We need a driverless pallet stacker: a small autonomous forklift that picks a pallet off the floor, carries it through the building and sets it down in low racking. The first buyer is a regional health authority that is tendering for its hospital supply stores. With the customers behind it, I count on 200 a year. Their own technicians will look after the trucks, so wearing parts must come from catalogues and be changed with ordinary tools. Aim for the middle of the market: the tender weighs price, but a truck that stands still costs us points too.

It has to lift 1,400 kg at a 600 mm load centre to 3,000 mm, in under 30 s with the load on, and travel at 1.3 m/s or better. The pallets are 1,000 x 1,200, entered from the 1,000 side. They have 710 clear between the outer blocks, 100 of entry height, and nothing across the bottom where the forks go in. Doors are 2.4 m high. The goods lifts limit the truck to 2.1 m long, 1.1 m wide and 1,000 kg empty. Floors are smooth, indoors and mopped often. It works a ten-hour day and may charge between jobs. Nurses and porters walk around it, so it has to meet ISO 3691-4, and it must pass the stability test for stackers with the full load at full height. Anyone nearby must be able to stop it and see what it is doing.

We're a steel fabrication shop. There is no money for press tools or for big moulds, and we have only a handful of fitters, so the truck should go together from units that can be built on the bench.

# The design

## What the load does to a short truck

Below, y runs along the forks from the front of the mast rails. The forks' heel stands at 170, so the load's 13.7 kN acts at 770. The goods lift leaves 2,100 − 1,200 = 900 mm for everything behind the forks. That limit and the doors settle the layout.

| Choice | Taken | Rejected, and why |
|---|---|---|
| Support | Legs under the forks, with rollers at 917 | Counterbalance: the load makes 1,400 × 0.6 = 840 kg m about the heel. A 1,000 kg body, 0.9 m long, gives about 450. |
| | | Legs outside the pallet: 1,100 − 1,000 leaves 50 mm a side for leg and gap. |
| Mast | Two stages, 1,455 stroke, chained 2:1 | One stage: the upper carriage roller would run at 452 + 2,910 = 3,362 mm, far above a 2.4 m door. |
| Uneven floor | Rigid drive wheel, sprung casters | Rigid casters could lift the drive wheel off in a dip. |
| Traction motor | Stands still on the steering axis | A motor that turns with the wheel twists its power leads through 180 degrees. |

The load lies inside the wheelbase, 147 mm short of the rollers' pivot. The drive wheel is at −205, and above it stand the power pack and the battery side by side, with control units over them and under the battery.

## Forks and legs in 100 mm of pallet

The forks are 680 over both, which leaves 15 a side, and their tops lie at 90. Each is a 185 x 60 channel of 6 mm steel that drops over its leg. At the heel a fork takes 6.87 kN × 600 = 4.1 kN m. The bare channel would reach 357 MPa, which is yield for S355. Two 10 x 40 doublers inside bring it to 155 MPa. I estimate 190 at the corners of the root weld, which are ground smooth.

The four load rollers take up to 3.6 kN each: 13.7 × 975/1,122 = 11.9 kN from the load, plus at most 2.5 of truck. A tandem rocker in each leg shares this between two rollers. The leg is weakest beside the weight-saving slot in its tongue: 7.2 kN × 504 mm over (140 − 64) × 50²/6 gives 115 MPa.

## Mast and lift

Rollers run inside the rails' channels. The carriage's are 335 apart: 13.7 × 750/335/2 = 15.3 kN each, about 16 with the carriage's weight. The inner mast's are 312 apart: 13.7 × 780/312/2 = 17.1 kN, about 18 with weights. At full lift the upper one stops 44 below the end of the outer rail, where the flanges are open, so a dowelled 6 mm cap ties them.

Two 40 mm rams push the inner mast. With the chains doubling the load they need about 32 kN, and give 2 × 1,257 mm² × 15 MPa = 37.7 kN at the relief valve. At 58 mm/s that is 1.9 kW of work from a 3 kW pump motor. Full lift takes 1,455/58 = 25 s and 3.7 L of the 5 L tank. A rod, held 1,668 mm apart at brace and crown, then buckles at π² × 210,000 × 125,700/1,668² = 94 kN, against 18.9. A pressure sensor refuses overloads, and hose-burst valves sit at the rams.

## Drive, steering and casters

| Axis | Needed | Available |
|---|---|---|
| Traction | About 50 N m (2 % rolling resistance, laden) | 4.8 × 24 × 0.92 = 106 N m |
| Steering at standstill | At most 0.5 × 9 kN × 37.5 mm = 169 N m, laden | 1.27 × 200 × 0.85 = 216 N m |

Only the gearbox turns under the motor. Steering by 90 degrees with the motor held rolls the wheel 7.5 mm, which the controller allows for.

The slewing ring needs a flat seat, and the gears need true centres. I don't want to mill either into a welded chassis with a 1.9 m mast on it. Both are cut in one set-up into a separate 25 mm mount that is never welded. It stands on three spherical washers, so a warped plate can't bend it.

Each caster slides on a 40 mm post between two springs of 27 N/mm, preloaded to 1.5 kN, with 6 mm of travel. After 4 mm of wear, squash and dip both casters carry 2 × 2 × 31 × 27 N = 3.35 kN. With the truck empty, about 3.6 of the drive end's 7 kN stays on the wheel. Slotted shims over the casters are drawn out as the tyre wears, which keeps this true.

## Seeing people, and being seen

The lidar stands on the fixed mast brace, its window at 2.09 to 2.14 m, above the lowered mast. On the inner mast it would rise by 1,455. A raised mast masks part of its view behind. With the forks above 500 the truck is held to 0.3 m/s.

Three scanners watch the floor, and a rubber edge stands 23 mm ahead of the front scanner's fence. The sloping deck carries two stop buttons and a touchscreen. Each outer rail has one more stop button, 1.3 m up and in series with the deck's on its side. A safety controller drops two contactors, takes torque off both drives, disables the pump and lets the spring-applied brake close.

## How the shop makes it at 200 a year

| Pieces | Material | Process and what it asks |
|---|---|---|
| Sill, brace, crown plate, heel bar | S355, 40 to 50 thick | Flame-cut, welded |
| Mast rails | Rolled mast section of S450J2, 111 x 68 x 16 | Sawn, drilled |
| Forks | S355, 6 thick | Laser-cut, bent; doublers welded in |
| Body plates, head, brackets | S235 | Laser-cut, bent; 4 mm or more where tapped |
| Drive mount | S355 | Laser-cut, then milled and reamed |
| Steering gears; sheaves | 42CrMo4 | Turned; gears also hobbed and hardened; for the test truck only |
| Guide bushes, roller caps | Phosphor bronze | Turned, likewise for the test truck only |
| Cover, deck | ABS, 3 thick | Vacuum-formed over one tool each; the cover's sides have 3.2 degrees of draft |
| Screen housing | ABS | Injection-moulded, no slides |

Motors, gearbox, reducer, slewing ring, wheels, rams, power pack, battery and sensors are bought. The housing is the only injection mould, and the tool I would question first if money runs short.

## Leads and hoses

The low leads and the loom lie still, in clips, clamps and a duct. Only the forks' leads travel, in a carrier over a pulley beside one chain. The rams' hoses bend at R100; they may go to R85.

## Building and servicing

1. Weld the chassis with legs and outer mast, then bore the casters' guide tubes in line.
2. Fit rockers, casters, bulkhead units and the drive mount. The motor and then the drive unit go in from below.
3. Fit steering, power pack and rams.
4. Lower the inner mast into the outer rails with the carriage already in it; fit the rail caps.
5. Add panel, battery, head, sensors, console and cover.

The unscrewed cover hangs on two pegs, so one person can take it off. The battery slides out over strips onto a lift table. With the mast raised, a hatch behind the wheel bay gives access for greasing. Only oil holds the mast up then, so two props of 60 x 60 x 4 steel tube, 600 long, must come with each truck; the model lacks them so far. They stand on the sill under the inner rails, with heads that fit into the rails' feet, and the mast is lowered onto them before anyone reaches in. Changing the drive wheel needs a jack.

## Check against the brief

| Target | Verdict |
|---|---|
| 1,400 kg at 600 | To be tested. Against yield, forks, legs and rams hold, and so do the rail tracks in S450J2. Fatigue has to be worked out before release at the forks' root welds (190 MPa) and the heel bar's notch (170), which get thicker steel if it falls short. |
| 3,000 lift | Met empty, with nothing in hand: 90 + 2 × 1,455 = 3,000. The laden forks' sag has to be measured, and made up in stroke. |
| Lift under 30 s | Met: 25 s |
| 1.3 m/s | Met: 3,000/24/60 × π × 0.23 = 1.5 m/s, and 1.37 on a tyre worn to 210 |
| Pallet | Met in size: 680 in 710, 90 in 100. Steering in within 15 mm a side is to be tested. The forks don't fit pallets 800 wide. |
| 2.4 m doors | Met: 2,150 |
| 2.1 m x 1.1 m | Met: 1,830 x 976, over rubber edge and screw heads |
| 1,000 kg empty | To be weighed: budget 800 kg, but adding up the pieces gives nearer 920 |
| Ten-hour day | To be tested. 24 V × 180 Ah over 10 h is 430 W on average, so busy days rely on charging between jobs. |
| Mopped floors | Not shown: the load rollers' bearings are listed without seals, and their axles and the rocker pins are bare steel. Sealed bearings and rustproof axles and pins must be specified, and the low sensors' sealing checked. |
| ISO 3691-4 | To be tested, stopping distance first: the brake gives 12 × 24/0.115 = 2.5 kN at the tyre, so 2,300 kg needs about 1 m from 1.5 m/s, and more where a wet floor lets the wheel slip. The scanners' fields are set to reach further than the longest stop measured on a wet floor, empty and laden. |
| Stability at full height | Missed until the casters have their lock; with it, to be tested on the tilt table |
| Catalogue wearing parts, ordinary tools | Met for tyres, rollers and casters. Missed for bronze bushes and caps, rocker pins, sheaves, cable pulley and steering gears, which are our own spares. For each a catalogue part has to be found, and its seat or gear centres worked out to suit; the model still has our own. Pressed bearings and bushes would also need a press, so rollers and sheaves are stocked with their bearings in, and bushes are drawn in with a bolt. |
| Stop it, see what it does | Partly met: light strips on both sides, a screen and four stop buttons. The two on the deck are out of reach from behind the load, so each outer rail has one more below its light strip. That is still 1.3 m round the load's corner, beyond an arm's reach, and a tall load hides the strips. That end still needs a stop of its own, such as a radio button for the staff, and a lamp that shows past the load; then it must be tried whether people there stop the truck in time. |
| Few tools, bench-built units | Met: one small injection mould and two forming tools; casters, drive unit, panel, head and console are built on the bench |
| Mid-market price | Not costed: parts, tools and the fitters' hours for four trucks a week have to be worked out before we bid. |

Two trade-offs worry me. At 18 kN a roller presses on its track with 595 MPa, and S355 starts to yield at about 620; a jolt of 1.25 gives 665. So the rails are mast section of S450J2, which yields from about 800. And the sprung casters let the truck lean before they go solid. With the load at the top and everything flexing, I estimate that it tips at about 4 % of side slope. That leaves little in hand, and has yet to be set against the slope in ISO 22915-4, so the tilt table comes first. A lock must hold both casters solid while the forks are above 500: it takes away 6/255 = 2.4 % of lean, at the cost of grip in a dip, and if the table still finds too little, the mast must be stiffer. It has to be worked out how the lock grips a 40 mm post anywhere in its 6 mm of travel against up to 9 kN, the whole laden drive end on one caster, and how the safety controller knows that it holds before the forks pass 500. The model doesn't have this lock. Its casters are rated for only 400 kg, or 3.9 kN, so stronger ones must be found. No truck may leave without these, the lock and the catalogue parts named above.

design.py (build123d, millimetres) builds the pieces and their assembly, and ends with product, the parts list, where each made piece names the folder of its shop programs. Its other words: bodies: what moves as one, the first standing still; joins: how the copies of a body hold; joints: a tree, each at 0 in the pose drawn; stops: copies that meet at the end of a range; couples: gears, screws, belts and cables; rolls: how it runs on the floor; springs: their two ends; cables: drawn only; order: each copy with the way it comes from, and how far; show: about six seconds of the product at work; along: threaded on before the wire is fixed; carries: the load of its use; yearly: how many are made in a year; spec: the ratings, loads, sizes and flows of such a product; drives: what moves each axis; tools: tool points with their payload; unit: two parts of one bought reducer or screw. Part 1 of 5:

FILE: design.py
"""Driverless pallet stacker: 1,400 kg at a 600 load centre, duplex mast, forks to 3,000.

x runs across the truck, y along the forks toward their tips, z up. y = 0 is the front of the mast rails.
"""
import math
from functools import cache

from build123d import *


# ---------------------------------------------------------------- sizes
SIDES = (-1, 1)

# Chassis
HALF = 380                                    # half the width over rails and side plates
CLEARANCE, SILL_T = 25, 50
BASE = CLEARANCE + SILL_T                     # top of sill, legs and bumper
SILL_FRONT, SILL_BACK = -66, 115
SILL_WAIST, SILL_WINDOW, SILL_WINDOW_AT = (-42, 70), (100, 64, 25), (120, 14)   # front and back between the legs; windows that save weight
SIDE_T, SIDE_FRONT, SIDE_TOP = 8, -168, 1247
INSIDE = HALF - SIDE_T
CROSS_Y, CROSS_T = -24, 10
HATCH, HATCH_Z, HATCH_LAP = (360, 150), 160, (20, 10)   # keeps hands from wheel and gears, and comes off for greasing them
PLATE_Z, PLATE_T, PLATE_BACK = 310, 20, -16   # drive plate
FLOOR = PLATE_Z + PLATE_T                     # floor of the compartment
BULKHEAD_Y, BULKHEAD_T = -88, 5
WALL_Y = BULKHEAD_Y - BULKHEAD_T              # its front face
SHELF_Z, SHELF_T, SHELF_LEFT, SHELF_FRONT = 690, 8, -100, -300
SKIRT_T, SKIRT_STEP, SKIRT_TOP = 4, 190, 405
SKIRT_FRONT_TOP, SKIRT_DROP = 380, 0.6        # lower behind the cover, from so far along its sides, so that a driver reaches the units on the bulkhead
SKIRT = [(378, SIDE_FRONT), (370, -303, 63), (165, -366, 660)]   # middle of the sheet: x, y, radius
SKIRT_NOTCH = 0.35                            # where the corner is cut away, along the run from corner to front
CORNER, CORNER_H = [(364, -140), (364, -277, 8), (268, -322)], 125
LEDGE_T, RIM_T, RIM_H = 6, 4, 32
RIM = [(386, -172), (386, -334, 45), (205, -440, 45)]   # the rubber on it stands 23 ahead of the front scanner's fence
EDGE_T, EDGE_H = 18, 38                       # rubber sensing edge
GUARD_T, GUARD_Z, GUARD_TOP = 5, 35, 115
GUARD = [(HALF, 107.5), (482, 107.5, 14), (482, -33, 14), (430, -165.5, 14), (HALF, -165.5)]

# Legs and load rollers
FORK_X = 247.5                                # middle of a fork and its leg: 680 over the forks, for the 710 between the outer blocks of a 1,000 x 1,200 pallet (EN 13698-2)
ROOT_END, TONGUE_END, WELD_GAP = 300, 520, 3  # the legs' roots are one piece with the sill; no butt weld takes more than 75 MPa at the rated load
TONGUE_SLOT, TONGUE_SLOT_Y = (64, 104, 25), 440   # saves weight where the cheeks take over from a tongue; the leg takes 115 MPa there
TUBE_W, TUBE_WALL, TUBE_END = 100, 6, 800
CHEEK_T, LEG_END, NOSE_BAR = 20, 1180, (30, 20)
LEG_W = TUBE_W + 2 * CHEEK_T
ROCKER_Y, ROCKER_Z, ROCKER_T = 917, 48, 10
ROLLER_D, ROLLER_W, ROLLER_STEP = 80, 70, 54
PIN_D, SPACER_T = 20, 4
PIN_GROOVE, GROOVE_W, GROOVE_Z = 17, 6.5, (TUBE_W + CHEEK_T) / 2   # the set screws stand in these
AXLE_GROOVE, AXLE_GROOVE_W, AXLE_GROOVE_Z = 18, 5.5, ROLLER_W / 2 + SPACER_T + ROCKER_T / 2   # likewise in the rollers' axles

# Mast
TRACK, RAIL_W, RAIL_T = 79, 68, 16
RAIL_D = TRACK + 2 * RAIL_T
RAIL_Y, RAIL_TOP = RAIL_D / 2, 1928
RAIL_GAP = 5                                  # from a rail's flanges to what runs beside them
INNER_X, INNER_FOOT = HALF - RAIL_W - RAIL_GAP, 80   # back of an inner rail
RAIL_CAP_T, RAIL_DOWEL_Y = 6, 56              # a dowelled plate ties the flanges at the top of an outer rail; the upper roller stops 5 under it
FLANGE_MIDDLE = (RAIL_D - RAIL_T) / 2
CROWN_Z, CROWN_T = 1951, 40                   # plate on top of the inner mast
STROKE = 1455
TIE_Z, TIE_H, TIE_T = 160, 70, 12
# The rated load puts 18 kN on a roller of the mast and 16 on one of the carriage: 595 and 560 MPa on the tracks, which yield from 620 in S355 and from 800 in S450J2.
MAST_ROLLERS, FORK_ROLLERS = (117, 429), (117, 452)   # heights, as far apart as the stroke allows
TRACK_D, TRACK_W, JOURNAL_D = 78.3, 48, 40    # mast roller, picked from its oversizes for 0.4 to 0.8 of play
JOURNAL_W, TRACK_BACK = 41, 1                 # its inner ring, and how far the outer one reaches back over the collar
STUB_D, STUB_COLLAR, SPIGOT_D = 52, 7, 25
THRUST_D, THRUST_T, THRUST_PILOT, WEAR, SHIM_T = 50, 7.5, 3, 1, 1   # roller cap, how far its screw is sunk, and the shim that sets the side play to 0.5
CAP_D, CAP_T = 40, 12                         # sheave cap
BRACE_Z, BRACE_T, BRACE_FRONT, BRACE_BACK, BRACE_BOW = 1693, 45, -130, -14, 14
BRACE_TOP = BRACE_Z + BRACE_T
EAR_X, EAR_T, EAR_SPLAY = 331, 20, 8.5         # the ears keep the tops of the outer rails from twisting
RAM_X, RAM_Y, RAM_D, ROD_D = 280, -55, 55, 40
RAM_PORT, PORT_FACE = 16, 24.5                # above the ram's foot; its spot face, from the axis
RAM_SPIGOT, RAM_GROOVE = (25, 18), (21, 9)    # the foot rocks in its socket, and a set screw keeps it there
RAM_HOLE = 63                                 # in the brace, with a rubber bush that takes up the weldment's tolerance
BANJO_EYE, BANJO_STEM, TEE_PORTS, HOSE_D, HOSE_R = 13, 50, (-34, 0, 34), 14, 100   # hose 1SC DN8, which may bend to R85
CHAIN_X, SHEAVE_Y, SHEAVE_Z, SHEAVE_R = 150, -40, 1876, 60   # SHEAVE_R: to the middle of the chain
CHAIN_D, SHEAVE_W = 16, 34
HANGER_X, HANGER_T = 172, 25
SHEAVE_BEARING = (30, 62, 23.8)               # 3206
PULLEY_X, PULLEY_W, CONDUIT_D = -104, 46, 18   # the cable carrier is 18 x 36
ANCHOR_STEM, FRONT_ANCHOR_Z, BACK_ANCHOR_Z = 185, 1795, 300

# Carriage and forks
HEEL_Y, FORK_L, FORK_W, FORK_H, FORK_TOP, FORK_T = 170, 1200, 185, 60, 90, 6
TIP_L = 35
WINDOW = (105, 150, 22)                       # in the top of a fork
DOUBLER, FORK_R = (10, 40, 1030), 8           # with two doublers a fork's channel takes 160 MPa at the rated load, and 190 at the corners of its root weld, which are ground smooth
LEAD_TUBE, LEAD_TUBE_Y = (10, 1.5), 60        # shields the tip's lead, in the fork's inner corner; the lead is drawn in bare and gets screw-terminal plugs
LEAD_X, LEAD_Z = FORK_X - FORK_W / 2 + FORK_T + FORK_R, FORK_TOP - FORK_T - LEAD_TUBE[0] / 2
HEEL_T, HEEL_TOP, HEEL_HALF = 50, 270, 385
NOTCH_HALF, NOTCH_R, FINGER_W = LEG_W / 2 + 5, 8, 90   # the heel bar straddles a leg on two fingers: at the rated load they take 65 MPa, 170 in the corners of the notch
SWITCH_X, SWITCH_Z = 180, 175                 # pallet switches
BACK_T, BACK_TOP, BACK_HALF = 10, 535, 373
BACK_WINDOW, BACK_WINDOW_Z = (340, 110, 30), 360   # between the roller plates; a spanner reaches the chain anchors through it
CARRIER_T = 20                                # roller plates
CARRIER_X = INNER_X - RAIL_W - RAIL_GAP - CARRIER_T
BRIDGE_T = 20

# Drive unit
DRIVE_Y, WHEEL_D, WHEEL_W = -205, 230, 75
LAY_X, HELICAL_RATIO, BEVEL_RATIO = 66, 4, 6   # the wheel gearbox
MODULE, RING_TEETH, PINION_TEETH, BACKLASH, STEER_RATIO = 2.5, 100, 20, 0.15, 40
STEER_X = MODULE * (RING_TEETH + PINION_TEETH) / 2
# Slewing ring, motor and reducer sit on a mount that is milled and never welded. It stands on three spherical washers, so that the welded drive plate can't warp it.
MOUNT_T, MOUNT_R, MOUNT_FEET = 25, 122, [(-155, 0), (125, -86), (125, 86)]
RING_SEAT_D, FACING, RECESS = 246, 1, 10      # the slewing ring's seat, flat within 0.05, and the depth of the recess for the motor's flange
HOLDING_HOLES = [(x, s * y) for x, y in ((-131, 30), (165, 62)) for s in SIDES]   # hold it on the mill
MOUNT_TAIL, MOUNT_NOTCH = (200, 108), (120, 36, 8)   # its end round the reducer: reach and half width; the notch in the bulkhead that its rim passes
FOOT_WASHER, FOOT_SUNK = (13, 24, 7), 5       # DIN 6319 for M12, and how deep it lies in the mount
MOUNT_Z = FLOOR + FOOT_WASHER[2] - FOOT_SUNK
MOUNT_TOP = MOUNT_Z + MOUNT_T
GEAR_Z, GEAR_T, GEAR_BORE = 289, 20, 60
PINION_T, PINION_BORE, KEY_W, KEY_TO = 24, 20, 6, 12.8   # DIN 6885 key 6 x 6
SLEW = (140, 192, 240, 20)                    # bore, race, outside, height of a ring
GEAR_SPIGOT, REDUCER_NOSE, SLEW_PCD = 3, 50, 216   # the ring gear sits on a pilot, slewing ring and reducer on dowels reamed in one set-up: the gears' centres hold within 0.2
DOWELS = {"Slewing dowel": (8, 30), "Reducer dowel": (6, 24), "Rail dowel": (8, 24)}   # ISO 2338
DOWEL_GRIP, DOWEL_SLIP = 0.02, 0.03           # they are driven into undersize reamed holes, and the other piece slips over them
# Slewing ring and reducer come with their dowel holes. The second pin of each pair is relieved along the line to the first, and takes up the error of their distance
DIAMONDS = {"Slewing diamond pin": ("Slewing dowel", 12), "Reducer diamond pin": ("Reducer dowel", 8)}   # the dowel whose sizes it has, and the length of its head
DIAMOND_LAND, DIAMOND_UNDER, DIAMOND_FLANK = 1, 0.05, 30   # width of the two lands, how much smaller the head is than the shank, angle of the flanks
SLEW_DOWEL_ANGLE, SLEW_DOWEL_Z = 45, MOUNT_Z - 10
REDUCER_DOWELS, REDUCER_DOWEL_Z = [(-35, -16), (35, 16)], -17
MOTOR_D, MOTOR_H, BRAKE_H, ENCODER_H = 130, 214, 45, 28
MOTOR_Z = GEAR_Z + GEAR_T
# Motor, brake and encoder stand still on the steering axis, and only the gearbox turns under them, so that no lead moves.
MOTOR_FLANGE, FLANGE_T, TURRET_PCD = 186, 10, 168   # the flange sits in a recess of the mount, over the slewing ring
PILOT_PLAY = 0.12                             # e7 in the milled recess; the backlash of the helical stage takes it up
MOTOR_PASS, BOX_PASS = MOTOR_D + 4, (80, 48, 10)   # the motor goes up through the mount; reach, width and corners of the notch for its terminal box
STOP_D, STOP_L, STOP_R, STOP_ANGLE = 25, 36, 148, 73   # the gearbox's lug meets these posts at 95 degrees each way
REDUCER_H, SERVO_H = 100, 125

# Sprung casters
CASTER_X, CASTER_Y, CASTER_H, CASTER_D, TRAIL = 255, -175, 135, 100, 30
CASTER_PLATE, CASTER_HOLES = (104, 84, 6), (80, 60)
# For each 1 that the drive tyre's tread wears, 1 of shim is drawn out over each caster, until the tyre is changed at 210 across.
# That lifts the wheel against its stop, so preload and travel stay as new: 1 of wear, 1 of squash and a dip of 2 in the floor leave 2 of travel.
SHIMS = {"Caster shim": (2, 4), "Fine shim": (1, 2)}   # thickness and number
SHIM_PACK = sum(t * count for t, count in SHIMS.values())
SEAT_T, SPRING_TRAVEL = 10, 6                 # the casters just touch a level floor, and go solid when the truck leans 1.3 degrees
POST_D, POST_Z = 40, CASTER_H + SHIM_PACK + SEAT_T   # the post slides in two bushes 137 apart
POST_PLAY, BUSH_CLOSING = 0.1, 0.04           # the play is ground off the post; pressing a bush in closes its bore to 40
POST_WELD, SPIGOT_SHORT = 6, 1                # the post is welded from below only, in a countersink of this depth, and the bead is dressed flush
BUSH_D, BUSH_L, BUSH_FLANGE, GUIDE_D = 46, 28, 4, 60
GUIDE_Z = POST_Z + SPRING_TRAVEL + BUSH_FLANGE
SPRING_STEP, SPRING_ROD_D = 58, 20            # the rods lie loose in the drive plate, and only keep the seat from turning
SPRING = {"wire": 6, "outer": 36, "active_coils": 18, "free_length": 182, "fitted_length": PLATE_Z - POST_Z}   # 27 N/mm: a caster holds 1.5 kN, 1.8 at its stop

# Cover and console
SLOPE = 17.5                                  # the cover's edges and the deck fall toward the front
COVER_HALF, COVER_BACK, COVER_T, COVER_DRAFT, FRONT_R = 385, -170, 3, 3.2, 1100
COVER_FOOT, COVER_TOP = 399, 1228             # at its back edge
SCOOP = (535, -372, 70, 1500)                 # over the crease the front falls back in a ramp that fades toward the corners
COVER_ROWS = [(200, -372, 70, FRONT_R), (475, -384, 70, FRONT_R), SCOOP, (1100, -380, 70, FRONT_R)]   # height, front, radius of the corners and of the front
BAND = (1122, -360, 90, FRONT_R)              # the set-back band along the top
TONGUE_ROWS = [(1136, -380, 70, FRONT_R), (1157, -357, 70, FRONT_R)]
GRIP_Y, GRIP_Z, GRIP_DRAFT, GRIP_RAMP = (-190, -245), (882, 1068), 1.2, 20   # the long recess in each side runs out toward the front, so that it leaves the tool
TONGUE_SIDE = [(278, -344, 1101), (253, -350, 1140), (278, -324, 1122)]
DIMPLE = (285, -316, 1156)                    # floor of a screw's recess
LUG_Y, LUG_T, LUG_H, LUG_Z = -202, 5, 36, (660, 1128)
PEG_D, PEG_L, PEG_Z, PEG_LIFT, PEG_LUG = 16, 7, 24, 4, 1   # unscrewed, the cover hangs by two pegs in the notches of the upper lugs
SOCKET_Y, SOCKET_Z, SOCKET_WINDOW = -200, 523, (26, 34, 3)
DECK_HALF, DECK_H, DECK_T, DECK_BACK, DECK_FRONT = 383, 22, 3, 92, -199   # along the slope from the cover's back edge
DECK_GAP = 4.5                                # over the cover's edge
RIDGE, RIDGE_W, RIDGE_H = [(161, -110), (161, -168, 16)], 12, 3   # round the foot of the screen
FRAME_T, FRAME_HALF, BRACKET_T = 5, 300, 4
SCREEN_Y, SCREEN_Z, SCREEN_TILT = -311, 1305, 8
HOUSING_W, HOUSING_TOP, HOUSING_D, HOUSING_T = 292, 117, 63, 3
SCREEN_BODY, BEZEL, GLASS = (232, 160, 34), (250, 182, 8), (214, 136)
BUTTON_HOLE, BUTTON_KEY = 22.3, (3.2, 12.95)   # IEC 60947-5-1: hole; width and reach of its keyway
STOPS, BUTTONS = [(-331, -56), (331, -56)], [(-222, -140), (218, -140), (252, -134)]
KEY, SELECTOR, BYPASS, BUZZER = (-250, -64), (-211, -64), (250, -64), (-172, -64)

# Sensor head, lamps and scanners
HEAD_HALF, HEAD_BACK, HEAD_FRONT, HEAD_TOP, SHEET = 105, -180, -328, 1962, 3
FOOT_T, SHELL_T, CAGE_T = 6, 4, 4             # thick enough to be tapped
HEAD_Z = BRACE_TOP + FOOT_T
LID_SKIRT = 105
RISER_HALF, RISER_Y, RISER_L, RISER_H = 76, -253, 84, 53
CAGE_Y, CAGE, CAGE_POST, CAGE_H = -260, (172, 142), 8, 126
CAGE_Z = HEAD_TOP + RISER_H + CAGE_T
CAGE_POSTS = [(x, y) for x in (-77, 77) for y in (-62, 62)]
LEVEL_GAP, LEVEL_T = 10, 5                    # lidar and side scanners stand on spring sleeves, and their screws level them by 2 degrees each way
TRIM_SPOTS = [(0, 42), (-40, -16), (40, -16)]   # round a side scanner
TAB, TAB_SCREW = (140, 38), (36, -19)         # the head's foot bears on the front of the brace
HOOD_TILT, HOOD_Y, HOOD_Z, HOOD_L = 30, -334, 1962, 62
LAMP_Y, LAMP_Z, LAMP_OUT, FRONT_LAMP_Y = -66, 1758, 30, -298
LAMP_TILTS = (67, 67, 56)                     # down: the lines fall 680 beside the guards and 1,080 ahead of the nose
PIVOT_Z, LAMP_LUG, YOKE_T, LENS_Z, LAMP_L = 24, 16, 5, 38, 53
STRIP_Z, STRIP = 1590, (72, 396, 20)
RAIL_STOP_Z, RAIL_STOP = 1310, (68, 100, 50)   # stop buttons below the strips, for those whom the load keeps from the deck
SCANNER_X, SCANNER_Y, NOSE_Y, SCANNER_W = 440, 42, -400, 60
SEAT_DROP = LEVEL_T + LEVEL_GAP + GUARD_T     # from a side scanner to the underside of its seat
ROOF_Z, NOSE_ROOF_Z = 172, 165
FENCE, FENCE_T = (49, -35, 35), 5             # round the front scanner: half width, front, height; its foot

# Electrics and hydraulics
PANEL_T = 6
PANEL_Y = WALL_Y - PANEL_T
PACK_X, PACK_Y, PACK_Z, PACK_BOLTS = -200, -168, 632, 82   # middle of the manifold; two M10
BATTERY, BATTERY_X, SLIDE_STRIP = (430, 180, 280), 135, (40, 170, 2)   # it is pulled out by its handles, over two strips, onto a lift table
CHARGE_Z = 480
BOARD, BOARD_T, BOARD_GAP = (100, 130), 1.6, 10
BOARD_PLUGS = {"supply": (-38, 42), "computer": (-38, 20), "safety": (-38, -2), "bus": (-38, -24), "console": (0, -54),
               "head": (38, 42), "fan": (38, 6), "speaker": (38, -18)}
BOARD_HOLES = [(x, y) for x in (-45, 45) for y in (-60, 60)]
FOOT_H = 4.5                                  # mounting flange of a control unit
UNITS = {                                     # width, height, depth, and where its terminals and sockets stand: x, y, diameter
    "Pump controller": (170, 130, 60, {
        "plus": (25, 45, 16), "minus": (55, -1, 16), "plus out": (55, -23, 16), "minus out": (55, -45, 16), "motor plus": (0, -40, 16), "motor minus": (-45, -40, 16),
        "bus": (-15, 40, 12), "enable": (-40, 40, 12), "control minus": (10, 10, 10), "valve": (-25, 0, 10), "pressure": (-55, 0, 10),
        "key": (-62, 24, 10), "key out": (55, 22, 10)}),
    "Traction controller": (140, 150, 65, {
        "plus": (40, 55, 16), "minus": (10, 55, 16), "U": (-40, 40, 14), "V": (-40, 22, 14), "W": (-40, 4, 14), "encoder": (-40, -16, 12),
        "bus": (-40, -38, 12), "torque off": (-40, -58, 12), "bus out": (-12, -58, 12), "torque off out": (12, -58, 12), "minus out": (40, -58, 14),
        "key": (-15, -27, 10), "key out": (12, -27, 10)}),
    "Steering drive": (80, 130, 40, {
        "plus": (-14, 48, 12), "minus": (14, 48, 12), "bus": (-14, 24, 12), "torque off": (14, 24, 12), "motor": (-14, -17, 12), "encoder": (-14, -38, 12), "bus out": (14, -48, 12),
        "key": (14, 0, 10)}),
    "Contactor": (90, 60, 70, {"in": (16, 10, 16), "out": (-16, -14, 16), "tap": (-16, 10, 12), "coil": (16, -14, 10)}),
    "Fuse holder": (120, 40, 35, {"in": (32, 0, 16), "out": (-32, 0, 16), "tap": (0, -8, 10), "key tap": (-10, 8, 10)}),
    "Steering fuse": (76, 40, 30, {"in": (-14, 0, 12), "out": (14, 0, 12)}),
    "Converter": (150, 70, 40, {"plus": (45, -15, 12), "out": (45, 18, 12), "minus": (5, -15, 12), "key": (-25, -15, 10)}),
    "Computer": (210, 136, 60, {
        "bus": (-70, -45, 12), "screen": (-70, 45, 12), "supply": (0, 45, 12), "network": (70, 45, 12), "board": (70, 15, 12), "bus out": (70, -15, 12), "battery": (35, -45, 12)}),
    "Splitter": (70, 110, 24, dict(enumerate((x, y, 12) for x in (-12, 12) for y in (-36, -18, 0, 18, 36)))),
    "Speaker": (80, 70, 35, {"in": (22, -22, 8)}),
}
SAFETY, SAFETY_ROWS = (112, 100, 90), {       # the safety controller, and its sockets row by row
    -34: ("traction encoder", "brake", "scanners", "bus out", "torque off", "steering encoder"),
    0: ("contactor 1", "contactor 2", "pump enable", "bus", "reset", "supply"),
    34: ("stop 1", "stop 2", "bypass", "forks", "mast")}
SAFETY_PORTS = {name: (18 * k - 45, y) for y, row in SAFETY_ROWS.items() for k, name in enumerate(row)}
SWITCH, SWITCH_PORTS = (198, 30, 36), {"supply": -62, "lidar": -30, "radio": 0, "camera": 30, "computer": 62}   # Ethernet, under the head's lid
# The loom between panel and drives lies flat: in a duct over the battery, down its left side and under the shelf, so that the battery comes out freely.
LOOM = {"key": 4, "traction encoder": 5, "brake": 4, "scanners": 8, "plus": 11, "minus": 11, "steering plus": 7, "bus out": 5, "torque off": 4, "steering encoder": 5, "speaker": 4, "fan": 4}   # front to back
LOOM_Y, LOOM_TOP = -148, 992
CLAMP, CLAMP_WINDOW, CLAMP_HOLES = (105, 16, 34), (83, 12, 22), [(-47, 0), (47, 0)]   # its window: width, height, and its middle over the foot
DUCT = (190, 25, 100)
CLIPS = {"Lead clip": (5.4, 8), "Loom clip": (20, 43)}   # push-in: the eye, and how far it stands off
CLIP_HOLE, CLIP_STEM = 6.5, 4
TERMINAL_H, WIRE_END_H = 12, 10

# Screws: standard, diameter, length. All but those of cover and deck go in with medium threadlocker.
PITCH = {3: 0.5, 4: 0.7, 5: 0.8, 6: 1, 8: 1.25, 10: 1.5, 12: 1.75}
CLEAR = {3: 3.4, 4: 4.5, 5: 5.5, 6: 6.6, 8: 9, 10: 11, 12: 13.5}
SCREWS = {
    "Pin screw": ("ISO4026", 6, 16), "Axle screw": ("ISO4026", 5, 16), "Cap screw": ("ISO10642", 8, 20), "Sheave screw": ("ISO4762", 8, 70), "Pulley screw": ("ISO4762", 8, 130),
    "Ram foot screw": ("ISO4026", 8, 25), "Ram head screw": ("ISO10642", 12, 60), "Tip screw": ("ISO10642", 6, 20),
    "Pallet switch screw": ("ISO4762", 5, 16), "Fork splitter screw": ("ISO4762", 4, 12), "Wire encoder screw": ("ISO4762", 5, 16),
    "Mount screw": ("ISO4762", 12, 45), "Motor screw": ("ISO4762", 8, 25), "Gearbox screw": ("ISO4762", 10, 45), "Wheel screw": ("ISO4762", 10, 30),
    "Brake screw": ("ISO4762", 5, 55), "Encoder screw": ("ISO4762", 3, 8), "Slewing screw": ("ISO4762", 8, 40),
    "Reducer screw": ("ISO4762", 6, 25), "Servo screw": ("ISO4762", 4, 16), "Pinion screw": ("ISO4762", 6, 16),
    "Caster screw": ("ISO4017", 8, 25), "Post screw": ("ISO4017", 10, 25), "Stop screw": ("ISO4017", 10, 20),
    "Pack screw": ("ISO4017", 10, 20), "Pump motor screw": ("ISO4762", 6, 20), "Tee screw": ("ISO4762", 6, 50), "Battery screw": ("ISO4762", 8, 16),
    "Panel screw": ("ISO4762", 5, 12), "Panel unit screw": ("ISO4762", 4, 10), "Wall unit screw": ("ISO4762", 4, 10),
    "Hat rail screw": ("ISO7380", 4, 6), "Board screw": ("ISO4762", 3, 6), "Fan screw": ("ISO4762", 4, 30),
    "Charge screw": ("ISO4762", 6, 14), "Socket screw": ("ISO4762", 5, 12), "Conduit screw": ("ISO4762", 5, 16), "Hatch screw": ("ISO10642", 4, 8),
    "Head screw": ("ISO4762", 8, 20), "Head splitter screw": ("ISO4762", 4, 10), "Lid screw": ("ISO7380", 4, 8),
    "Hood screw": ("ISO7380", 4, 10), "Camera screw": ("ISO7380", 4, 8), "Radio screw": ("ISO4762", 4, 8),
    "Lidar screw": ("ISO10642", 5, 12), "Level screw": ("ISO4762", 4, 20), "Cage screw": ("ISO7380", 4, 10),
    "Lamp screw": ("ISO4762", 6, 14), "Bracket screw": ("ISO7380", 5, 12), "Strip screw": ("ISO4762", 5, 16), "Rail stop screw": ("ISO4762", 5, 16),
    "Scanner screw": ("ISO10642", 4, 12), "Roof screw": ("ISO7380", 5, 10), "Nose roof screw": ("ISO7380", 4, 8),
    "Fence screw": ("ISO7380", 5, 10), "Screen screw": ("ISO7380", 4, 10), "Housing screw": ("ISO4762", 4, 12),
    "Deck screw": ("ISO7380", 5, 8), "Frame screw": ("ISO4762", 5, 10), "Cover screw": ("ISO7380", 5, 8), "Side screw": ("ISO7380", 5, 8),
    "Clamp screw": ("ISO4762", 4, 40), "Duct screw": ("ISO7380", 4, 8), "Switch screw": ("ISO7380", 4, 10), "Mast switch screw": ("ISO4762", 5, 30),
    "Tilt screw": ("ISO4762", 5, 25), "Tab screw": ("ISO4017", 10, 25), "Guard screw": ("ISO7380", 6, 6), "Rail cap screw": ("ISO10642", 6, 20),
}

# ---------------------------------------------------------------- places
X, Y, Z = Vector(1, 0, 0), Vector(0, 1, 0), Vector(0, 0, 1)
SIN, COS, TAN = (f(math.radians(SLOPE)) for f in (math.sin, math.cos, math.tan))


def at(x=0, y=0, z=0, up=Z, right=None):
    """A place whose own z points along up. Upright faces keep their own y upward."""
    up = Vector(up).normalized()
    right = right or (X if abs(up.Z) > 0.999 else Z.cross(up))
    return Plane((x, y, z), x_dir=right, z_dir=up).location


def circle(diameter, count, first=0):
    return [(diameter / 2 * math.cos(a), diameter / 2 * math.sin(a)) for a in (math.radians(first + 360 * k / count) for k in range(count))]


def grid(width, height):
    return [(x * width / 2, y * height / 2) for x in SIDES for y in SIDES]


def on(places, spots, z=0, under=False):
    """Places on each of places: at the spots of its own plane, z above it, head up or head down."""
    return [p * at(x, y, z, -Z if under else Z) for p in places for x, y in spots]


def diamond_place(place, spot, z, up):
    """The place of a diamond pin whose dowel stands opposite: its own x lies along the line between them."""
    return [place * at(*spot, z, up, (*spot, 0))]


def unit_holes(name):
    return grid(UNITS[name][0] - 12, UNITS[name][1] - 16)


def unit_screws(*names):
    return [p for name in names for p in on(AT[name], unit_holes(name), FOOT_H)]


MIDDLE = [(0, 0)]
DRIVE = at(0, DRIVE_Y, 0)
DECK = at(0, COVER_BACK, COVER_TOP, (0, -SIN, COS), X)
SCREEN = at(0, SCREEN_Y, SCREEN_Z, -Y) * Rot(-SCREEN_TILT, 0, 0)
HOOD = at(0, HOOD_Y, HOOD_Z) * Rot(HOOD_TILT, 0, 0)
LUG_X = COVER_HALF - COVER_T / math.cos(math.radians(COVER_DRAFT)) + (LUG_Y - COVER_BACK) * math.tan(math.radians(COVER_DRAFT))
LUGS = [at(s * LUG_X, LUG_Y, z, (s, -math.tan(math.radians(COVER_DRAFT)), 0)) for s in SIDES for z in LUG_Z]
STUBS = [at(s * INNER_X, RAIL_Y, z, s * X) for s in SIDES for z in MAST_ROLLERS] + [at(s * (CARRIER_X + CARRIER_T), RAIL_Y, z, s * X) for s in SIDES for z in FORK_ROLLERS]
SHEAVES = [at(s * CHAIN_X, SHEAVE_Y, SHEAVE_Z, -s * X) for s in SIDES]
AXLES = [at(s * FORK_X, ROCKER_Y + k * ROLLER_STEP, ROLLER_D / 2, X) for s in SIDES for k in SIDES]
CASTERS = [at(s * CASTER_X, CASTER_Y, CASTER_H) for s in SIDES]
SEATS = on(CASTERS, MIDDLE, SHIM_PACK)
RODS = on(SEATS, [(0, -SPRING_STEP), (0, SPRING_STEP)], SEAT_T)
RAIL_CAPS = [at(s * HALF, RAIL_Y, RAIL_TOP, Z, s * Y) for s in SIDES]
RAMS = [at(s * RAM_X, RAM_Y, FLOOR, Z, -s * X) for s in SIDES]
SLEW_DOWELS = circle(SLEW_PCD, 2, SLEW_DOWEL_ANGLE)
REDUCER = at(STEER_X, DRIVE_Y, MOUNT_TOP)
SERVO = REDUCER * Pos(0, 0, REDUCER_H)
PINION = at(STEER_X, DRIVE_Y, GEAR_Z + (GEAR_T - PINION_T) / 2) * Rot(0, 0, 180 / PINION_TEETH)
ANCHORS = [at(s * CHAIN_X, SHEAVE_Y - SHEAVE_R, FRONT_ANCHOR_Z) for s in SIDES] + [at(s * CHAIN_X, SHEAVE_Y + SHEAVE_R, BACK_ANCHOR_Z) for s in SIDES]
EARS = [at(s * EAR_X, 0, 0, (s, -math.tan(math.radians(EAR_SPLAY)), 0)) for s in SIDES]   # their inner faces
LAMPS = [ear * at(s * LAMP_Y, LAMP_Z, EAR_T + LAMP_OUT, Y, X) for s, ear in zip(SIDES, EARS)] + [at(0, FRONT_LAMP_Y, HEAD_Z)]
AIMED = [p * Pos(0, 0, PIVOT_Z) * Rot(tilt, 0, 0) for p, tilt in zip(LAMPS, LAMP_TILTS)]
SCANNERS = [at(s * SCANNER_X, SCANNER_Y, BASE, Z, s * Y) for s in SIDES] + [at(0, NOSE_Y, BASE + FENCE_T)]
CONTROLS = STOPS + BUTTONS + [KEY, SELECTOR, BYPASS, BUZZER]
NUT_H = 10.8                                  # ISO 4032 M12
GUSSET_X, CLAMP_Z = SHELF_LEFT + 6, SHELF_Z - SHELF_T


def on_rim(side, part):
    """A place on the inside of the bumper's rim, that far along one of its runs; they count from the back on the right."""
    a, b = (Vector(*p[:2], BASE - LEDGE_T - RIM_H / 2) for p in [*RIM, (0, RIM[-1][1])][side:side + 2])
    inward = (b - a).normalized().cross(Z)
    return at(*(a + (b - a) * part + inward * RIM_T / 2), inward)


AT = {
    # welded chassis with legs and outer mast
    "Sill": [at(z=CLEARANCE)],
    "Leg tube": [at(s * FORK_X, TONGUE_END, BASE - SILL_T / 2, Y, X) for s in SIDES],
    "Leg cheek": [at(s * FORK_X + x, ROOT_END + WELD_GAP, CLEARANCE, X) for s in SIDES for x in (-TUBE_W / 2 - CHEEK_T, TUBE_W / 2)],
    "Leg nose": [at(s * FORK_X - TUBE_W / 2, LEG_END - 25, BASE - 15, X) for s in SIDES],
    "Outer rail": [at(s * HALF, RAIL_Y, BASE, Z, s * Y) for s in SIDES],
    "Rail cap": RAIL_CAPS,
    "Rail dowel": on(RAIL_CAPS, [(s * FLANGE_MIDDLE, RAIL_DOWEL_Y) for s in SIDES], RAIL_CAP_T - DOWELS["Rail dowel"][1]),
    "Rail cap screw": on(RAIL_CAPS, [(s * FLANGE_MIDDLE, y) for s in SIDES for y in (10, 38)], RAIL_CAP_T),
    "Left side plate": [at(-HALF, 0, BASE, X)],
    "Right side plate": [at(INSIDE, 0, BASE, X)],
    "Cross plate": [at(0, CROSS_Y, BASE, -Y)],
    "Hatch": [at(0, CROSS_Y, HATCH_Z, Y)],
    "Drive plate": [at(z=PLATE_Z)],
    "Steering stop": [DRIVE * Rot(0, 0, s * STOP_ANGLE) * Pos(STOP_R, 0, PLATE_Z - STOP_L) for s in SIDES],
    "Guide tube": on(CASTERS, MIDDLE, GUIDE_Z - CASTER_H),
    "Bulkhead": [at(0, BULKHEAD_Y, FLOOR, -Y)],
    "Shelf": [at(0, WALL_Y, SHELF_Z - SHELF_T)],
    "Shelf gusset": [at(GUSSET_X, WALL_Y, SHELF_Z, X)],
    "Skirt": [at(z=BASE)],
    "Skirt corner": [at(0, 0, BASE + CORNER_H, -Z, -X), at(z=BASE)],
    "Bumper ledge": [at(z=BASE - LEDGE_T)],
    "Bumper rim": [at(z=BASE - LEDGE_T - RIM_H)],
    "Scanner seat": [at(s * HALF, SCANNER_Y, BASE - SEAT_DROP, Z, s * X) for s in SIDES],
    "Left guard": [at(z=GUARD_Z)],
    "Right guard": [at(z=GUARD_Z)],
    "Guard top": [at(0, 0, GUARD_TOP + GUARD_T, -Z, -X), at(z=GUARD_TOP)],
    "Cover lug": on(LUGS, MIDDLE, -LUG_T),
    "Ear": [EARS[0] * at(0, BRACE_Z, EAR_T, -Z, -X), EARS[1] * at(0, BRACE_Z)],
    "Brace": [at(z=BRACE_Z)],
    # rockers and load rollers
    "Rocker plate": [at(s * FORK_X + x, ROCKER_Y, ROLLER_D / 2, X) for s in SIDES for x in (-ROLLER_W / 2 - SPACER_T - ROCKER_T, ROLLER_W / 2 + SPACER_T)],
    "Roller axle": AXLES,
    "Roller spacer": [p * Pos(0, 0, z) for p in AXLES for z in (-ROLLER_W / 2 - SPACER_T, ROLLER_W / 2)],
    "Load roller": AXLES,
    "Roller bearing inner": [p * Pos(0, 0, z) for p in AXLES for z in (-ROLLER_W / 2, ROLLER_W / 2 - 14)],
    "Roller bearing outer": [p * Pos(0, 0, z) for p in AXLES for z in (-ROLLER_W / 2, ROLLER_W / 2 - 14)],
    "Rocker pin": [at(s * FORK_X, ROCKER_Y, ROCKER_Z, X) for s in SIDES],
    "Pin screw": [at(s * FORK_X + k * GROOVE_Z, ROCKER_Y, ROCKER_Z + PIN_GROOVE / 2 + 16) for s in SIDES for k in SIDES],
    "Axle screw": [p * at(0, AXLE_GROOVE / 2 + SCREWS["Axle screw"][2], k * AXLE_GROOVE_Z, Y) for p in AXLES for k in SIDES],
    # casters
    "Caster plate": CASTERS, "Caster fork": CASTERS,
    "Caster wheel": [p * at(0, TRAIL, CASTER_D / 2 - CASTER_H, X) for p in CASTERS],
    "Caster shim": [p * Pos(0, 0, k * t) for p in CASTERS for t, count in [SHIMS["Caster shim"]] for k in range(count)],
    "Fine shim": [p * Pos(0, 0, (k - count) * t) for p in SEATS for t, count in [SHIMS["Fine shim"]] for k in range(count)],
    "Caster seat": SEATS,
    "Caster screw": on(CASTERS, grid(*CASTER_HOLES), -CASTER_PLATE[2], under=True),
    "Guide post": on(SEATS, MIDDLE, SEAT_T), "Spring rod": RODS, "Caster spring": RODS,
    "Post screw": on(RODS, MIDDLE, -SEAT_T, under=True),
    "Guide bush": [p * at(z=z - CASTER_H, up=up) for p in CASTERS for z, up in ((GUIDE_Z, Z), (FLOOR, -Z))],
    "Stop washer": on(RODS, MIDDLE, FLOOR - POST_Z),
    "Stop screw": on(RODS, MIDDLE, FLOOR - POST_Z + 2.5),
    # drive unit
    "Drive mount": [DRIVE * Pos(0, 0, MOUNT_Z)], "Mount washer": on([DRIVE], MOUNT_FEET, FLOOR), "Mount screw": on([DRIVE], MOUNT_FEET, MOUNT_TOP),
    "Ring gear": [DRIVE * Pos(0, 0, GEAR_Z)],
    "Slewing inner ring": [DRIVE * Pos(0, 0, MOTOR_Z)],
    "Slewing outer ring": [DRIVE * Pos(0, 0, MOUNT_Z + FACING - SLEW[3])],
    "Slewing screw": on([DRIVE], circle(SLEW_PCD, 8, 22.5), MOUNT_TOP), "Slewing dowel": on([DRIVE], SLEW_DOWELS[:1], SLEW_DOWEL_Z),
    "Slewing diamond pin": diamond_place(DRIVE, SLEW_DOWELS[1], SLEW_DOWEL_Z + DOWELS["Slewing dowel"][1], -Z),
    "Traction stator": [DRIVE * Pos(0, 0, MOTOR_Z)], "Traction rotor": [DRIVE * Pos(0, 0, MOTOR_Z)],
    "Motor screw": on([DRIVE], circle(TURRET_PCD, 2, 30) + circle(TURRET_PCD, 2, 150), MOUNT_TOP),
    "Brake body": [DRIVE * Pos(0, 0, MOTOR_Z + MOTOR_H)], "Brake disc": [DRIVE * Pos(0, 0, MOTOR_Z + MOTOR_H)],
    "Brake screw": on([DRIVE], circle(96, 3, 60), MOTOR_Z + MOTOR_H + BRAKE_H),
    "Traction encoder": [DRIVE * Pos(0, 0, MOTOR_Z + MOTOR_H + BRAKE_H)],
    "Encoder screw": on([DRIVE], circle(68, 2, 90), MOTOR_Z + MOTOR_H + BRAKE_H + 3),
    "Gearbox case": [DRIVE * Pos(0, 0, GEAR_Z)], "Gearbox input": [DRIVE * Pos(0, 0, GEAR_Z)], "Gearbox layshaft": [DRIVE * Pos(LAY_X, 0, GEAR_Z)],
    "Gearbox output": [at(0, DRIVE_Y, WHEEL_D / 2, X)],
    "Gearbox screw": on([DRIVE], circle(TURRET_PCD, 6)[1:], GEAR_Z - 10, under=True),
    "Wheel hub": [at(0, DRIVE_Y, WHEEL_D / 2, X)], "Wheel tyre": [at(0, DRIVE_Y, WHEEL_D / 2, X)],
    "Wheel screw": on([at(0, DRIVE_Y, WHEEL_D / 2, X)], circle(76, 5, 90), 5, under=True),
    "Reducer case": [REDUCER], "Reducer input": [REDUCER], "Reducer output": [PINION],
    "Reducer screw": on([REDUCER], circle(100, 4, 45), 10), "Reducer dowel": on([REDUCER], REDUCER_DOWELS[:1], REDUCER_DOWEL_Z),
    "Reducer diamond pin": diamond_place(REDUCER, REDUCER_DOWELS[1], REDUCER_DOWEL_Z, Z),
    "Steering stator": [SERVO], "Steering rotor": [SERVO],
    "Servo screw": on([SERVO], circle(70, 4, 45), 8),
    "Pinion": [PINION],
    "Pinion washer": on([PINION], MIDDLE, under=True),
    "Pinion screw": on([PINION], MIDDLE, -3, under=True),
    # inner mast and lift
    "Inner rail": [at(s * INNER_X, RAIL_Y, INNER_FOOT, Z, s * Y) for s in SIDES],
    "Crown plate": [at(z=CROWN_Z)],
    "Mast tie": [at(0, 0, TIE_Z, -Y)],
    "Sheave hanger": [at(x, SHEAVE_Y, SHEAVE_Z, X) for x in (-HANGER_X - HANGER_T, HANGER_X)],
    "Sheave pin": on(SHEAVES, MIDDLE, CHAIN_X - HANGER_X),
    "Stub axle": STUBS,
    "Mast roller inner": on(STUBS, MIDDLE, STUB_COLLAR), "Mast roller outer": on(STUBS, MIDDLE, STUB_COLLAR),
    "Roller shim": on(STUBS, MIDDLE, STUB_COLLAR + JOURNAL_W), "Roller cap": on(STUBS, MIDDLE, STUB_COLLAR + JOURNAL_W + SHIM_T),
    "Sheave cap": on(SHEAVES[1:], MIDDLE, SHEAVE_BEARING[2] / 2) + [at(PULLEY_X + PULLEY_W / 2 + 0.5, SHEAVE_Y, SHEAVE_Z, X)],
    "Sheave": SHEAVES, "Sheave bearing inner": SHEAVES, "Sheave bearing outer": SHEAVES,
    "Sheave circlip": on(SHEAVES, MIDDLE, SHEAVE_BEARING[2] / 2),
    "Pulley axle": on(SHEAVES[:1], MIDDLE, SHEAVE_BEARING[2] / 2),
    "Cable pulley": [at(PULLEY_X, SHEAVE_Y, SHEAVE_Z, X)],
    "Ram barrel": RAMS, "Ram rod": [at(s * RAM_X, RAM_Y, FLOOR) for s in SIDES],
    "Ram foot screw": [at(s * RAM_X, RAM_Y + RAM_GROOVE[0] / 2 + SCREWS["Ram foot screw"][2], PLATE_Z + PLATE_T / 2, Y) for s in SIDES],
    "Ram bush": on(RAMS, MIDDLE, BRACE_TOP - FLOOR),
    "Ram head screw": [at(s * RAM_X, RAM_Y, CROWN_Z + CROWN_T) for s in SIDES],
    "Burst valve": [at(s * (RAM_X - PORT_FACE), RAM_Y, FLOOR + RAM_PORT, -s * X) for s in SIDES],
    "Chain anchor": ANCHORS,
    "Anchor nut": [at(p.position.X, p.position.Y, z) for p, (top, t) in zip(ANCHORS, [(BRACE_TOP, BRACE_T)] * 2 + [(HEEL_TOP, BRIDGE_T)] * 2) for z in (top, top - t - NUT_H, top - t - 2 * NUT_H)],
    # carriage and forks
    "Heel bar": [at(0, HEEL_Y, 0, -Y)],
    "Back plate": [at(0, HEEL_Y, HEEL_TOP, -Y)],
    "Roller plate": [at(x, 0, 0, X) for x in (-CARRIER_X - CARRIER_T, CARRIER_X)],
    "Chain bridge": [at(z=HEEL_TOP - BRIDGE_T)],
    "Fork": [at(s * FORK_X, HEEL_Y, FORK_TOP) for s in SIDES],
    "Fork doubler": [at(s * FORK_X + k * (FORK_W / 2 - FORK_T - DOUBLER[0] / 2), HEEL_Y, FORK_TOP - FORK_H + DOUBLER[1] / 2, Y, X) for s in SIDES for k in SIDES],
    "Lead tube": [at(s * LEAD_X, HEEL_Y + LEAD_TUBE_Y, LEAD_Z, Y, X) for s in SIDES],
    "Fork tip": [at(s * FORK_X, HEEL_Y + FORK_L - TIP_L, FORK_TOP) for s in SIDES],
    "Pallet switch": [at(s * SWITCH_X, HEEL_Y, SWITCH_Z, Y) for s in SIDES],
    # hydraulics and electrics
    "Pack manifold": [at(PACK_X, PACK_Y, PACK_Z)], "Pack tank": [at(PACK_X, PACK_Y, PACK_Z)], "Pack motor": [at(PACK_X, PACK_Y, PACK_Z)],
    "Pack screw": [at(PACK_X + s * PACK_BOLTS / 2, BULKHEAD_Y, PACK_Z, Y) for s in SIDES],
    "Pack elbow": [at(PACK_X, WALL_Y, PACK_Z, Y, Z)], "Pressure sensor": [at(PACK_X - 30, PACK_Y - 62, PACK_Z, -Y)],
    "Tee block": [at(0, RAM_Y, FLOOR)],
    "Mast switch": [at(200, -50, BRACE_Z, -Z)],   # sees the mast tie at the top of the stroke
    "Wire encoder": [at(0, 25, BASE)],
    "Battery": [at(BATTERY_X, WALL_Y - 5 - BATTERY[1] / 2, SHELF_Z + SLIDE_STRIP[2])],
    "Slide strip": [at(BATTERY_X + s * 170, WALL_Y - 5 - BATTERY[1] / 2, SHELF_Z) for s in SIDES],
    "Panel": [at(0, WALL_Y, 1105, -Y)],
    "Pump controller": [at(-255, PANEL_Y, 925, -Y)], "Contactor": [at(x, PANEL_Y, 1035, -Y) for x in (-208, -312)],
    "Fuse holder": [at(-200, PANEL_Y, 1104, -Y)], "Steering fuse": [at(-320, PANEL_Y, 1104, -Y)],
    "Converter": [at(-245, PANEL_Y, 1160, -Y)], "Computer": [at(0, PANEL_Y, 1105, -Y)],
    "Hat rail": [at(175, PANEL_Y, 1105, -Y)], "Safety controller": [at(175, PANEL_Y, 1105, -Y)],
    "IO board": [at(298, PANEL_Y - BOARD_GAP, 1105, -Y)],
    "Traction controller": [at(285, WALL_Y, 590, -Y)], "Steering drive": [at(245, WALL_Y, 447, -Y)], "Speaker": [at(-35, WALL_Y, 604, -Y)],
    "Splitter": [at(328, WALL_Y, 447, -Y), at(0, -222, HEAD_Z, Z, Y), at(0, 75, HEEL_TOP, Z, Y)],
    "Fan": [at(75, WALL_Y, 600, -Y)],
    "Loom duct": [at(25, WALL_Y, LOOM_TOP, -Y)],
    "Loom clamp": [at(GUSSET_X, LOOM_Y, 735, -X), *[at(x, LOOM_Y, CLAMP_Z, -Z, Y) for x in (-50, 100)]],
    "Lead clip": [at(x, CROSS_Y - CROSS_T, z, -Y) for x, z in ((-310, 86), (-110, 86), (90, 86), (290, 86), (200, 120), (290, 120))]
    + [on_rim(*where) for where in ((0, 0.75), (1, 0.25), (1, 0.8), (2, 0.55))],
    "Loom clip": [at(330, BULKHEAD_Y, z, Y) * Rot(0, 0, 90) for z in (620, 840)],
    "Charge block": [at(HALF, -90, CHARGE_Z, X)],
    "Charge plate": [at(HALF, -90, CHARGE_Z + s * 32, X) for s in SIDES],
    "Service socket": [at(-INSIDE, SOCKET_Y, SOCKET_Z, X)],
    "Conduit foot": [at(PULLEY_X, SHEAVE_Y - SHEAVE_R, BRACE_TOP), at(PULLEY_X, SHEAVE_Y + SHEAVE_R, HEEL_TOP)],
    # sensor head
    "Head foot": [at(z=BRACE_TOP)], "Head tab": [at(0, BRACE_FRONT - BRACE_BOW, BRACE_TOP, -Y)], "Head shell": [at(z=HEAD_Z)], "Head back": [at(0, HEAD_BACK, HEAD_Z, -Y)],
    "Head lid": [at(0, HEAD_BACK, HEAD_TOP)], "Riser": [at(0, RISER_Y, HEAD_TOP + RISER_H)],
    "Cage floor": [at(0, CAGE_Y, CAGE_Z - CAGE_T)], "Cage post": on([at(0, CAGE_Y, CAGE_Z)], CAGE_POSTS), "Cage roof": [at(0, CAGE_Y, CAGE_Z + CAGE_H)],
    "Level spacer": on([at(0, CAGE_Y, CAGE_Z)], grid(104, 44)) + on(SCANNERS[:2], TRIM_SPOTS, -LEVEL_T - LEVEL_GAP),
    "Level plate": [at(0, CAGE_Y, CAGE_Z + LEVEL_GAP)],
    "Lidar base": [at(0, CAGE_Y, CAGE_Z + LEVEL_GAP + LEVEL_T)], "Lidar window": [at(0, CAGE_Y, CAGE_Z + LEVEL_GAP + LEVEL_T)],
    "Camera hood": [HOOD], "Camera": [HOOD * Pos(0, -41, -SHEET)],
    "Network switch": [at(0, -238, HEAD_TOP - SHEET, -Z)],
    "Radio": [at(HEAD_HALF, -268, 1806, X)],
    "Antenna": [at(HEAD_HALF + 16, -312, 1836, (0.42, -0.86, -0.27)), at(HEAD_HALF + 16, -312, 1818, (-0.05, -0.92, -0.38))],
    # lamps, scanners and the sensing edge
    "Lamp bracket": LAMPS[:2], "Lamp yoke": LAMPS, "Lamp body": AIMED, "Lamp lens": AIMED,
    "Light strip": [at(s * HALF, RAIL_Y, STRIP_Z, s * X) for s in SIDES],
    "Rail stop box": [at(s * HALF, RAIL_Y, RAIL_STOP_Z, s * X) for s in SIDES],
    "Rail stop button": [at(s * (HALF + RAIL_STOP[2]), RAIL_Y, RAIL_STOP_Z, s * X) for s in SIDES],
    "Scanner plate": on(SCANNERS[:2], MIDDLE, -LEVEL_T), "Scanner base": SCANNERS, "Scanner window": SCANNERS,
    "Scanner roof": [at(s * HALF, SCANNER_Y, ROOF_Z, Z, s * Y) for s in SIDES],
    "Nose roof": [at(0, SKIRT[-1][1] - SKIRT_T / 2, NOSE_ROOF_Z)],

    "Fence foot": [at(0, NOSE_Y, BASE)], "Fence": [at(0, NOSE_Y, BASE + FENCE_T)],
    "Sensing edge": [at(z=BASE - 1 - EDGE_H)],
    # console and cover
    "Deck frame": [DECK], "Deck": [DECK], "Screen bracket": [SCREEN], "Screen housing": [SCREEN], "Touchscreen": [SCREEN],
    "Stop shroud": on([DECK], STOPS, DECK_H), "Stop collar": on([DECK], STOPS, DECK_H + 1.5), "Stop button": on([DECK], STOPS, DECK_H + 5),
    "Push button": on([DECK], BUTTONS, DECK_H), "Key switch": on([DECK], [KEY], DECK_H),
    "Selector": on([DECK], [SELECTOR], DECK_H), "Bypass switch": on([DECK], [BYPASS], DECK_H), "Buzzer": on([DECK], [BUZZER], DECK_H),
    "Ring nut": on([DECK], CONTROLS, DECK_H - DECK_T, under=True),
    "Cover": [at(0, COVER_BACK, COVER_FOOT, (0, -COS, -SIN), X)],
    "Cover peg": on(LUGS[PEG_LUG::len(LUG_Z)], [(0, PEG_Z)], -PEG_L),
}
AT |= {
    "Cap screw": on(AT["Roller cap"], MIDDLE, THRUST_T - WEAR),
    "Pulley screw": on(AT["Sheave pin"][:1], MIDDLE, -HANGER_T, under=True), "Sheave screw": on(AT["Sheave pin"][1:], MIDDLE, -HANGER_T, under=True),
    "Clamp screw": on(AT["Loom clamp"], CLAMP_HOLES, CLAMP[2]), "Duct screw": on(AT["Loom duct"], [(-70, 0), (70, 0)], 2),
    "Switch screw": on(AT["Network switch"], [(-93, 0), (93, 0)], -SHEET, under=True), "Mast switch screw": on(AT["Mast switch"], [(0, 14), (0, 30)], 20),
    "Tilt screw": [p * at(LAMP_LUG / 2 + YOKE_T, 0, PIVOT_Z, X) for p in LAMPS],
    "Tab screw": on(AT["Head tab"], [(s * TAB_SCREW[0], TAB_SCREW[1]) for s in SIDES], FOOT_T),
    "Guard screw": [at(s * (GUARD[1][0] + GUARD_T / 2), -14, 104, s * X) for s in SIDES],   # blanks a spare tapped hole
    "Wire end": [at(0, AT["Wire encoder"][0].position.Y, HEEL_TOP - BRIDGE_T, -Z)],
    "Hatch screw": on(AT["Hatch"], grid(HATCH[0] - HATCH_LAP[0], 110), SHEET),
    "Tip screw": on(AT["Fork tip"], [(-45, -25), (45, -25)]),
    "Pallet switch screw": on(AT["Pallet switch"], [(-28, 58), (28, 58)], 6),
    "Wire encoder screw": on(AT["Wire encoder"], grid(84, 40), 5),
    "Pump motor screw": on(AT["Pack motor"], grid(108, 102), 27),
    "Tee screw": on(AT["Tee block"], [(-42, -15), (42, 15)], 40),
    "Battery screw": on(AT["Battery"], [(x, -BATTERY[1] / 2 - 11) for x in (-170, 0, 170)], 4),
    "Panel screw": on(AT["Panel"], [(-350, -248), (-130, -248), (-350, 98), (-130, 98), (110, 98), (350, 98), (110, -88), (350, -88)], PANEL_T),
    "Panel unit screw": unit_screws("Pump controller", "Contactor", "Fuse holder", "Steering fuse", "Converter", "Computer"),
    "Wall unit screw": unit_screws("Traction controller", "Steering drive", "Speaker") + unit_screws("Splitter")[:4],
    "Head splitter screw": unit_screws("Splitter")[4:8], "Fork splitter screw": unit_screws("Splitter")[8:],
    "Hat rail screw": on(AT["Hat rail"], [(-54, 0), (54, 0)], 1),
    "Standoff": on(AT["IO board"], BOARD_HOLES, -BOARD_GAP), "Board screw": on(AT["IO board"], BOARD_HOLES, BOARD_T),
    "Fan screw": on(AT["Fan"], grid(71.5, 71.5), 25),
    "Charge screw": on(AT["Charge block"], [(-55, 0), (20, 0)], 6),
    "Socket screw": on(AT["Service socket"], [(55, -14), (55, 14)], 5),
    "Conduit screw": on(AT["Conduit foot"], [(0, 22), (0, 36)], 5),
    "Head screw": on([at(0, -112, HEAD_Z)], grid(110, 32)),
    "Lid screw": [at(s * (HEAD_HALF + SHEET), -205, z, s * X) for s in SIDES for z in (1878, 1925)],
    "Hood screw": [at(s * (HEAD_HALF + 2 * SHEET), -303, z, s * X) for s in SIDES for z in (1888, 1932)],
    "Camera screw": on(AT["Camera"], [(-22, 0), (22, 0)], SHEET),
    "Radio screw": on(AT["Radio"], [(-25, -40), (25, -40)], 4),
    "Lidar screw": on(AT["Level plate"], circle(60, 3, 90), under=True),
    "Level screw": on(AT["Level spacer"], MIDDLE, LEVEL_GAP + LEVEL_T),
    "Cage screw": on(AT["Cage roof"], CAGE_POSTS, SHEET),
    "Lamp screw": on(LAMPS[:2], MIDDLE, -SHEET, under=True) + on(LAMPS[2:], MIDDLE, -FOOT_T, under=True),
    "Bracket screw": [p * at(x, LAMP_OUT - SHEET, -26, -Y) for p in LAMPS[:2] for x in (-11, 11)],
    "Strip screw": on(AT["Light strip"], [(0, -182), (0, 182)], 6),
    "Rail stop screw": on(AT["Rail stop box"], [(0, -42), (0, 42)], 5),
    "Scanner screw": on(SCANNERS, [(-22, -18), (22, -18)], -5, under=True),
    "Roof screw": [at(s * (HALF + SHEET), SCANNER_Y + y, ROOF_Z - 28, s * X) for s in SIDES for y in (-49, 49)],
    "Nose roof screw": [AT["Nose roof"][0] * at(x, -SHEET, -25, -Y) for x in (-36, 36)],
    "Fence screw": on(AT["Fence foot"], [(-70, 0), (70, 0)], FENCE_T),
    "Screen screw": on([SCREEN], grid(75, 75), -HOUSING_D - BRACKET_T, under=True),   # VESA 75
    "Housing screw": on([DECK], [(x, -108) for x in (-120, -40, 40, 120)], DECK_H - DECK_T - FRAME_T, under=True),
    "Deck screw": on([DECK], [(-240, 45), (0, 45), (240, 45)], DECK_H),
    "Frame screw": [at(x, BULKHEAD_Y, SIDE_TOP - 12, Y) for x in (-200, 0, 200)],
    "Cover screw": [at(s * DIMPLE[0], *DIMPLE[1:], -Y) for s in SIDES], "Side screw": on(LUGS, MIDDLE, COVER_T),
}

# Tapped holes of the bought units: the screws that go in, and how far under their heads the thread starts
TAPPED = {
    "Ram rod": [("Ram head screw", CROWN_T)], "Fork tip": [("Tip screw", FORK_T)],
    "Slewing inner ring": [("Gearbox screw", 10 + GEAR_T)], "Slewing outer ring": [("Slewing screw", MOUNT_T - FACING)],
    "Traction stator": [("Brake screw", BRAKE_H), ("Motor screw", MOUNT_T - RECESS)], "Brake body": [("Encoder screw", 3)],
    "Gearbox output": [("Wheel screw", 15)], "Reducer case": [("Servo screw", 8)], "Reducer output": [("Pinion screw", 3)],
    "Pack manifold": [("Pack screw", BULKHEAD_T), ("Pump motor screw", 8)], "Camera": [("Camera screw", SHEET)], "Lidar base": [("Lidar screw", LEVEL_T)],
    "Lamp yoke": [("Lamp screw", SHEET), ("Tilt screw", YOKE_T + LAMP_LUG)], "Scanner base": [("Scanner screw", 5)], "Touchscreen": [("Screen screw", BRACKET_T)],
    "Standoff": [("Board screw", BOARD_T)], "Network switch": [("Switch screw", SHEET)],
}

# Holes for cables and hoses: place and diameter. An M12 plug, 15 across, passes each; its slit grommet is then laid round the lead.
LEAD_HOLE, LOOM_HOLE = 18, 26
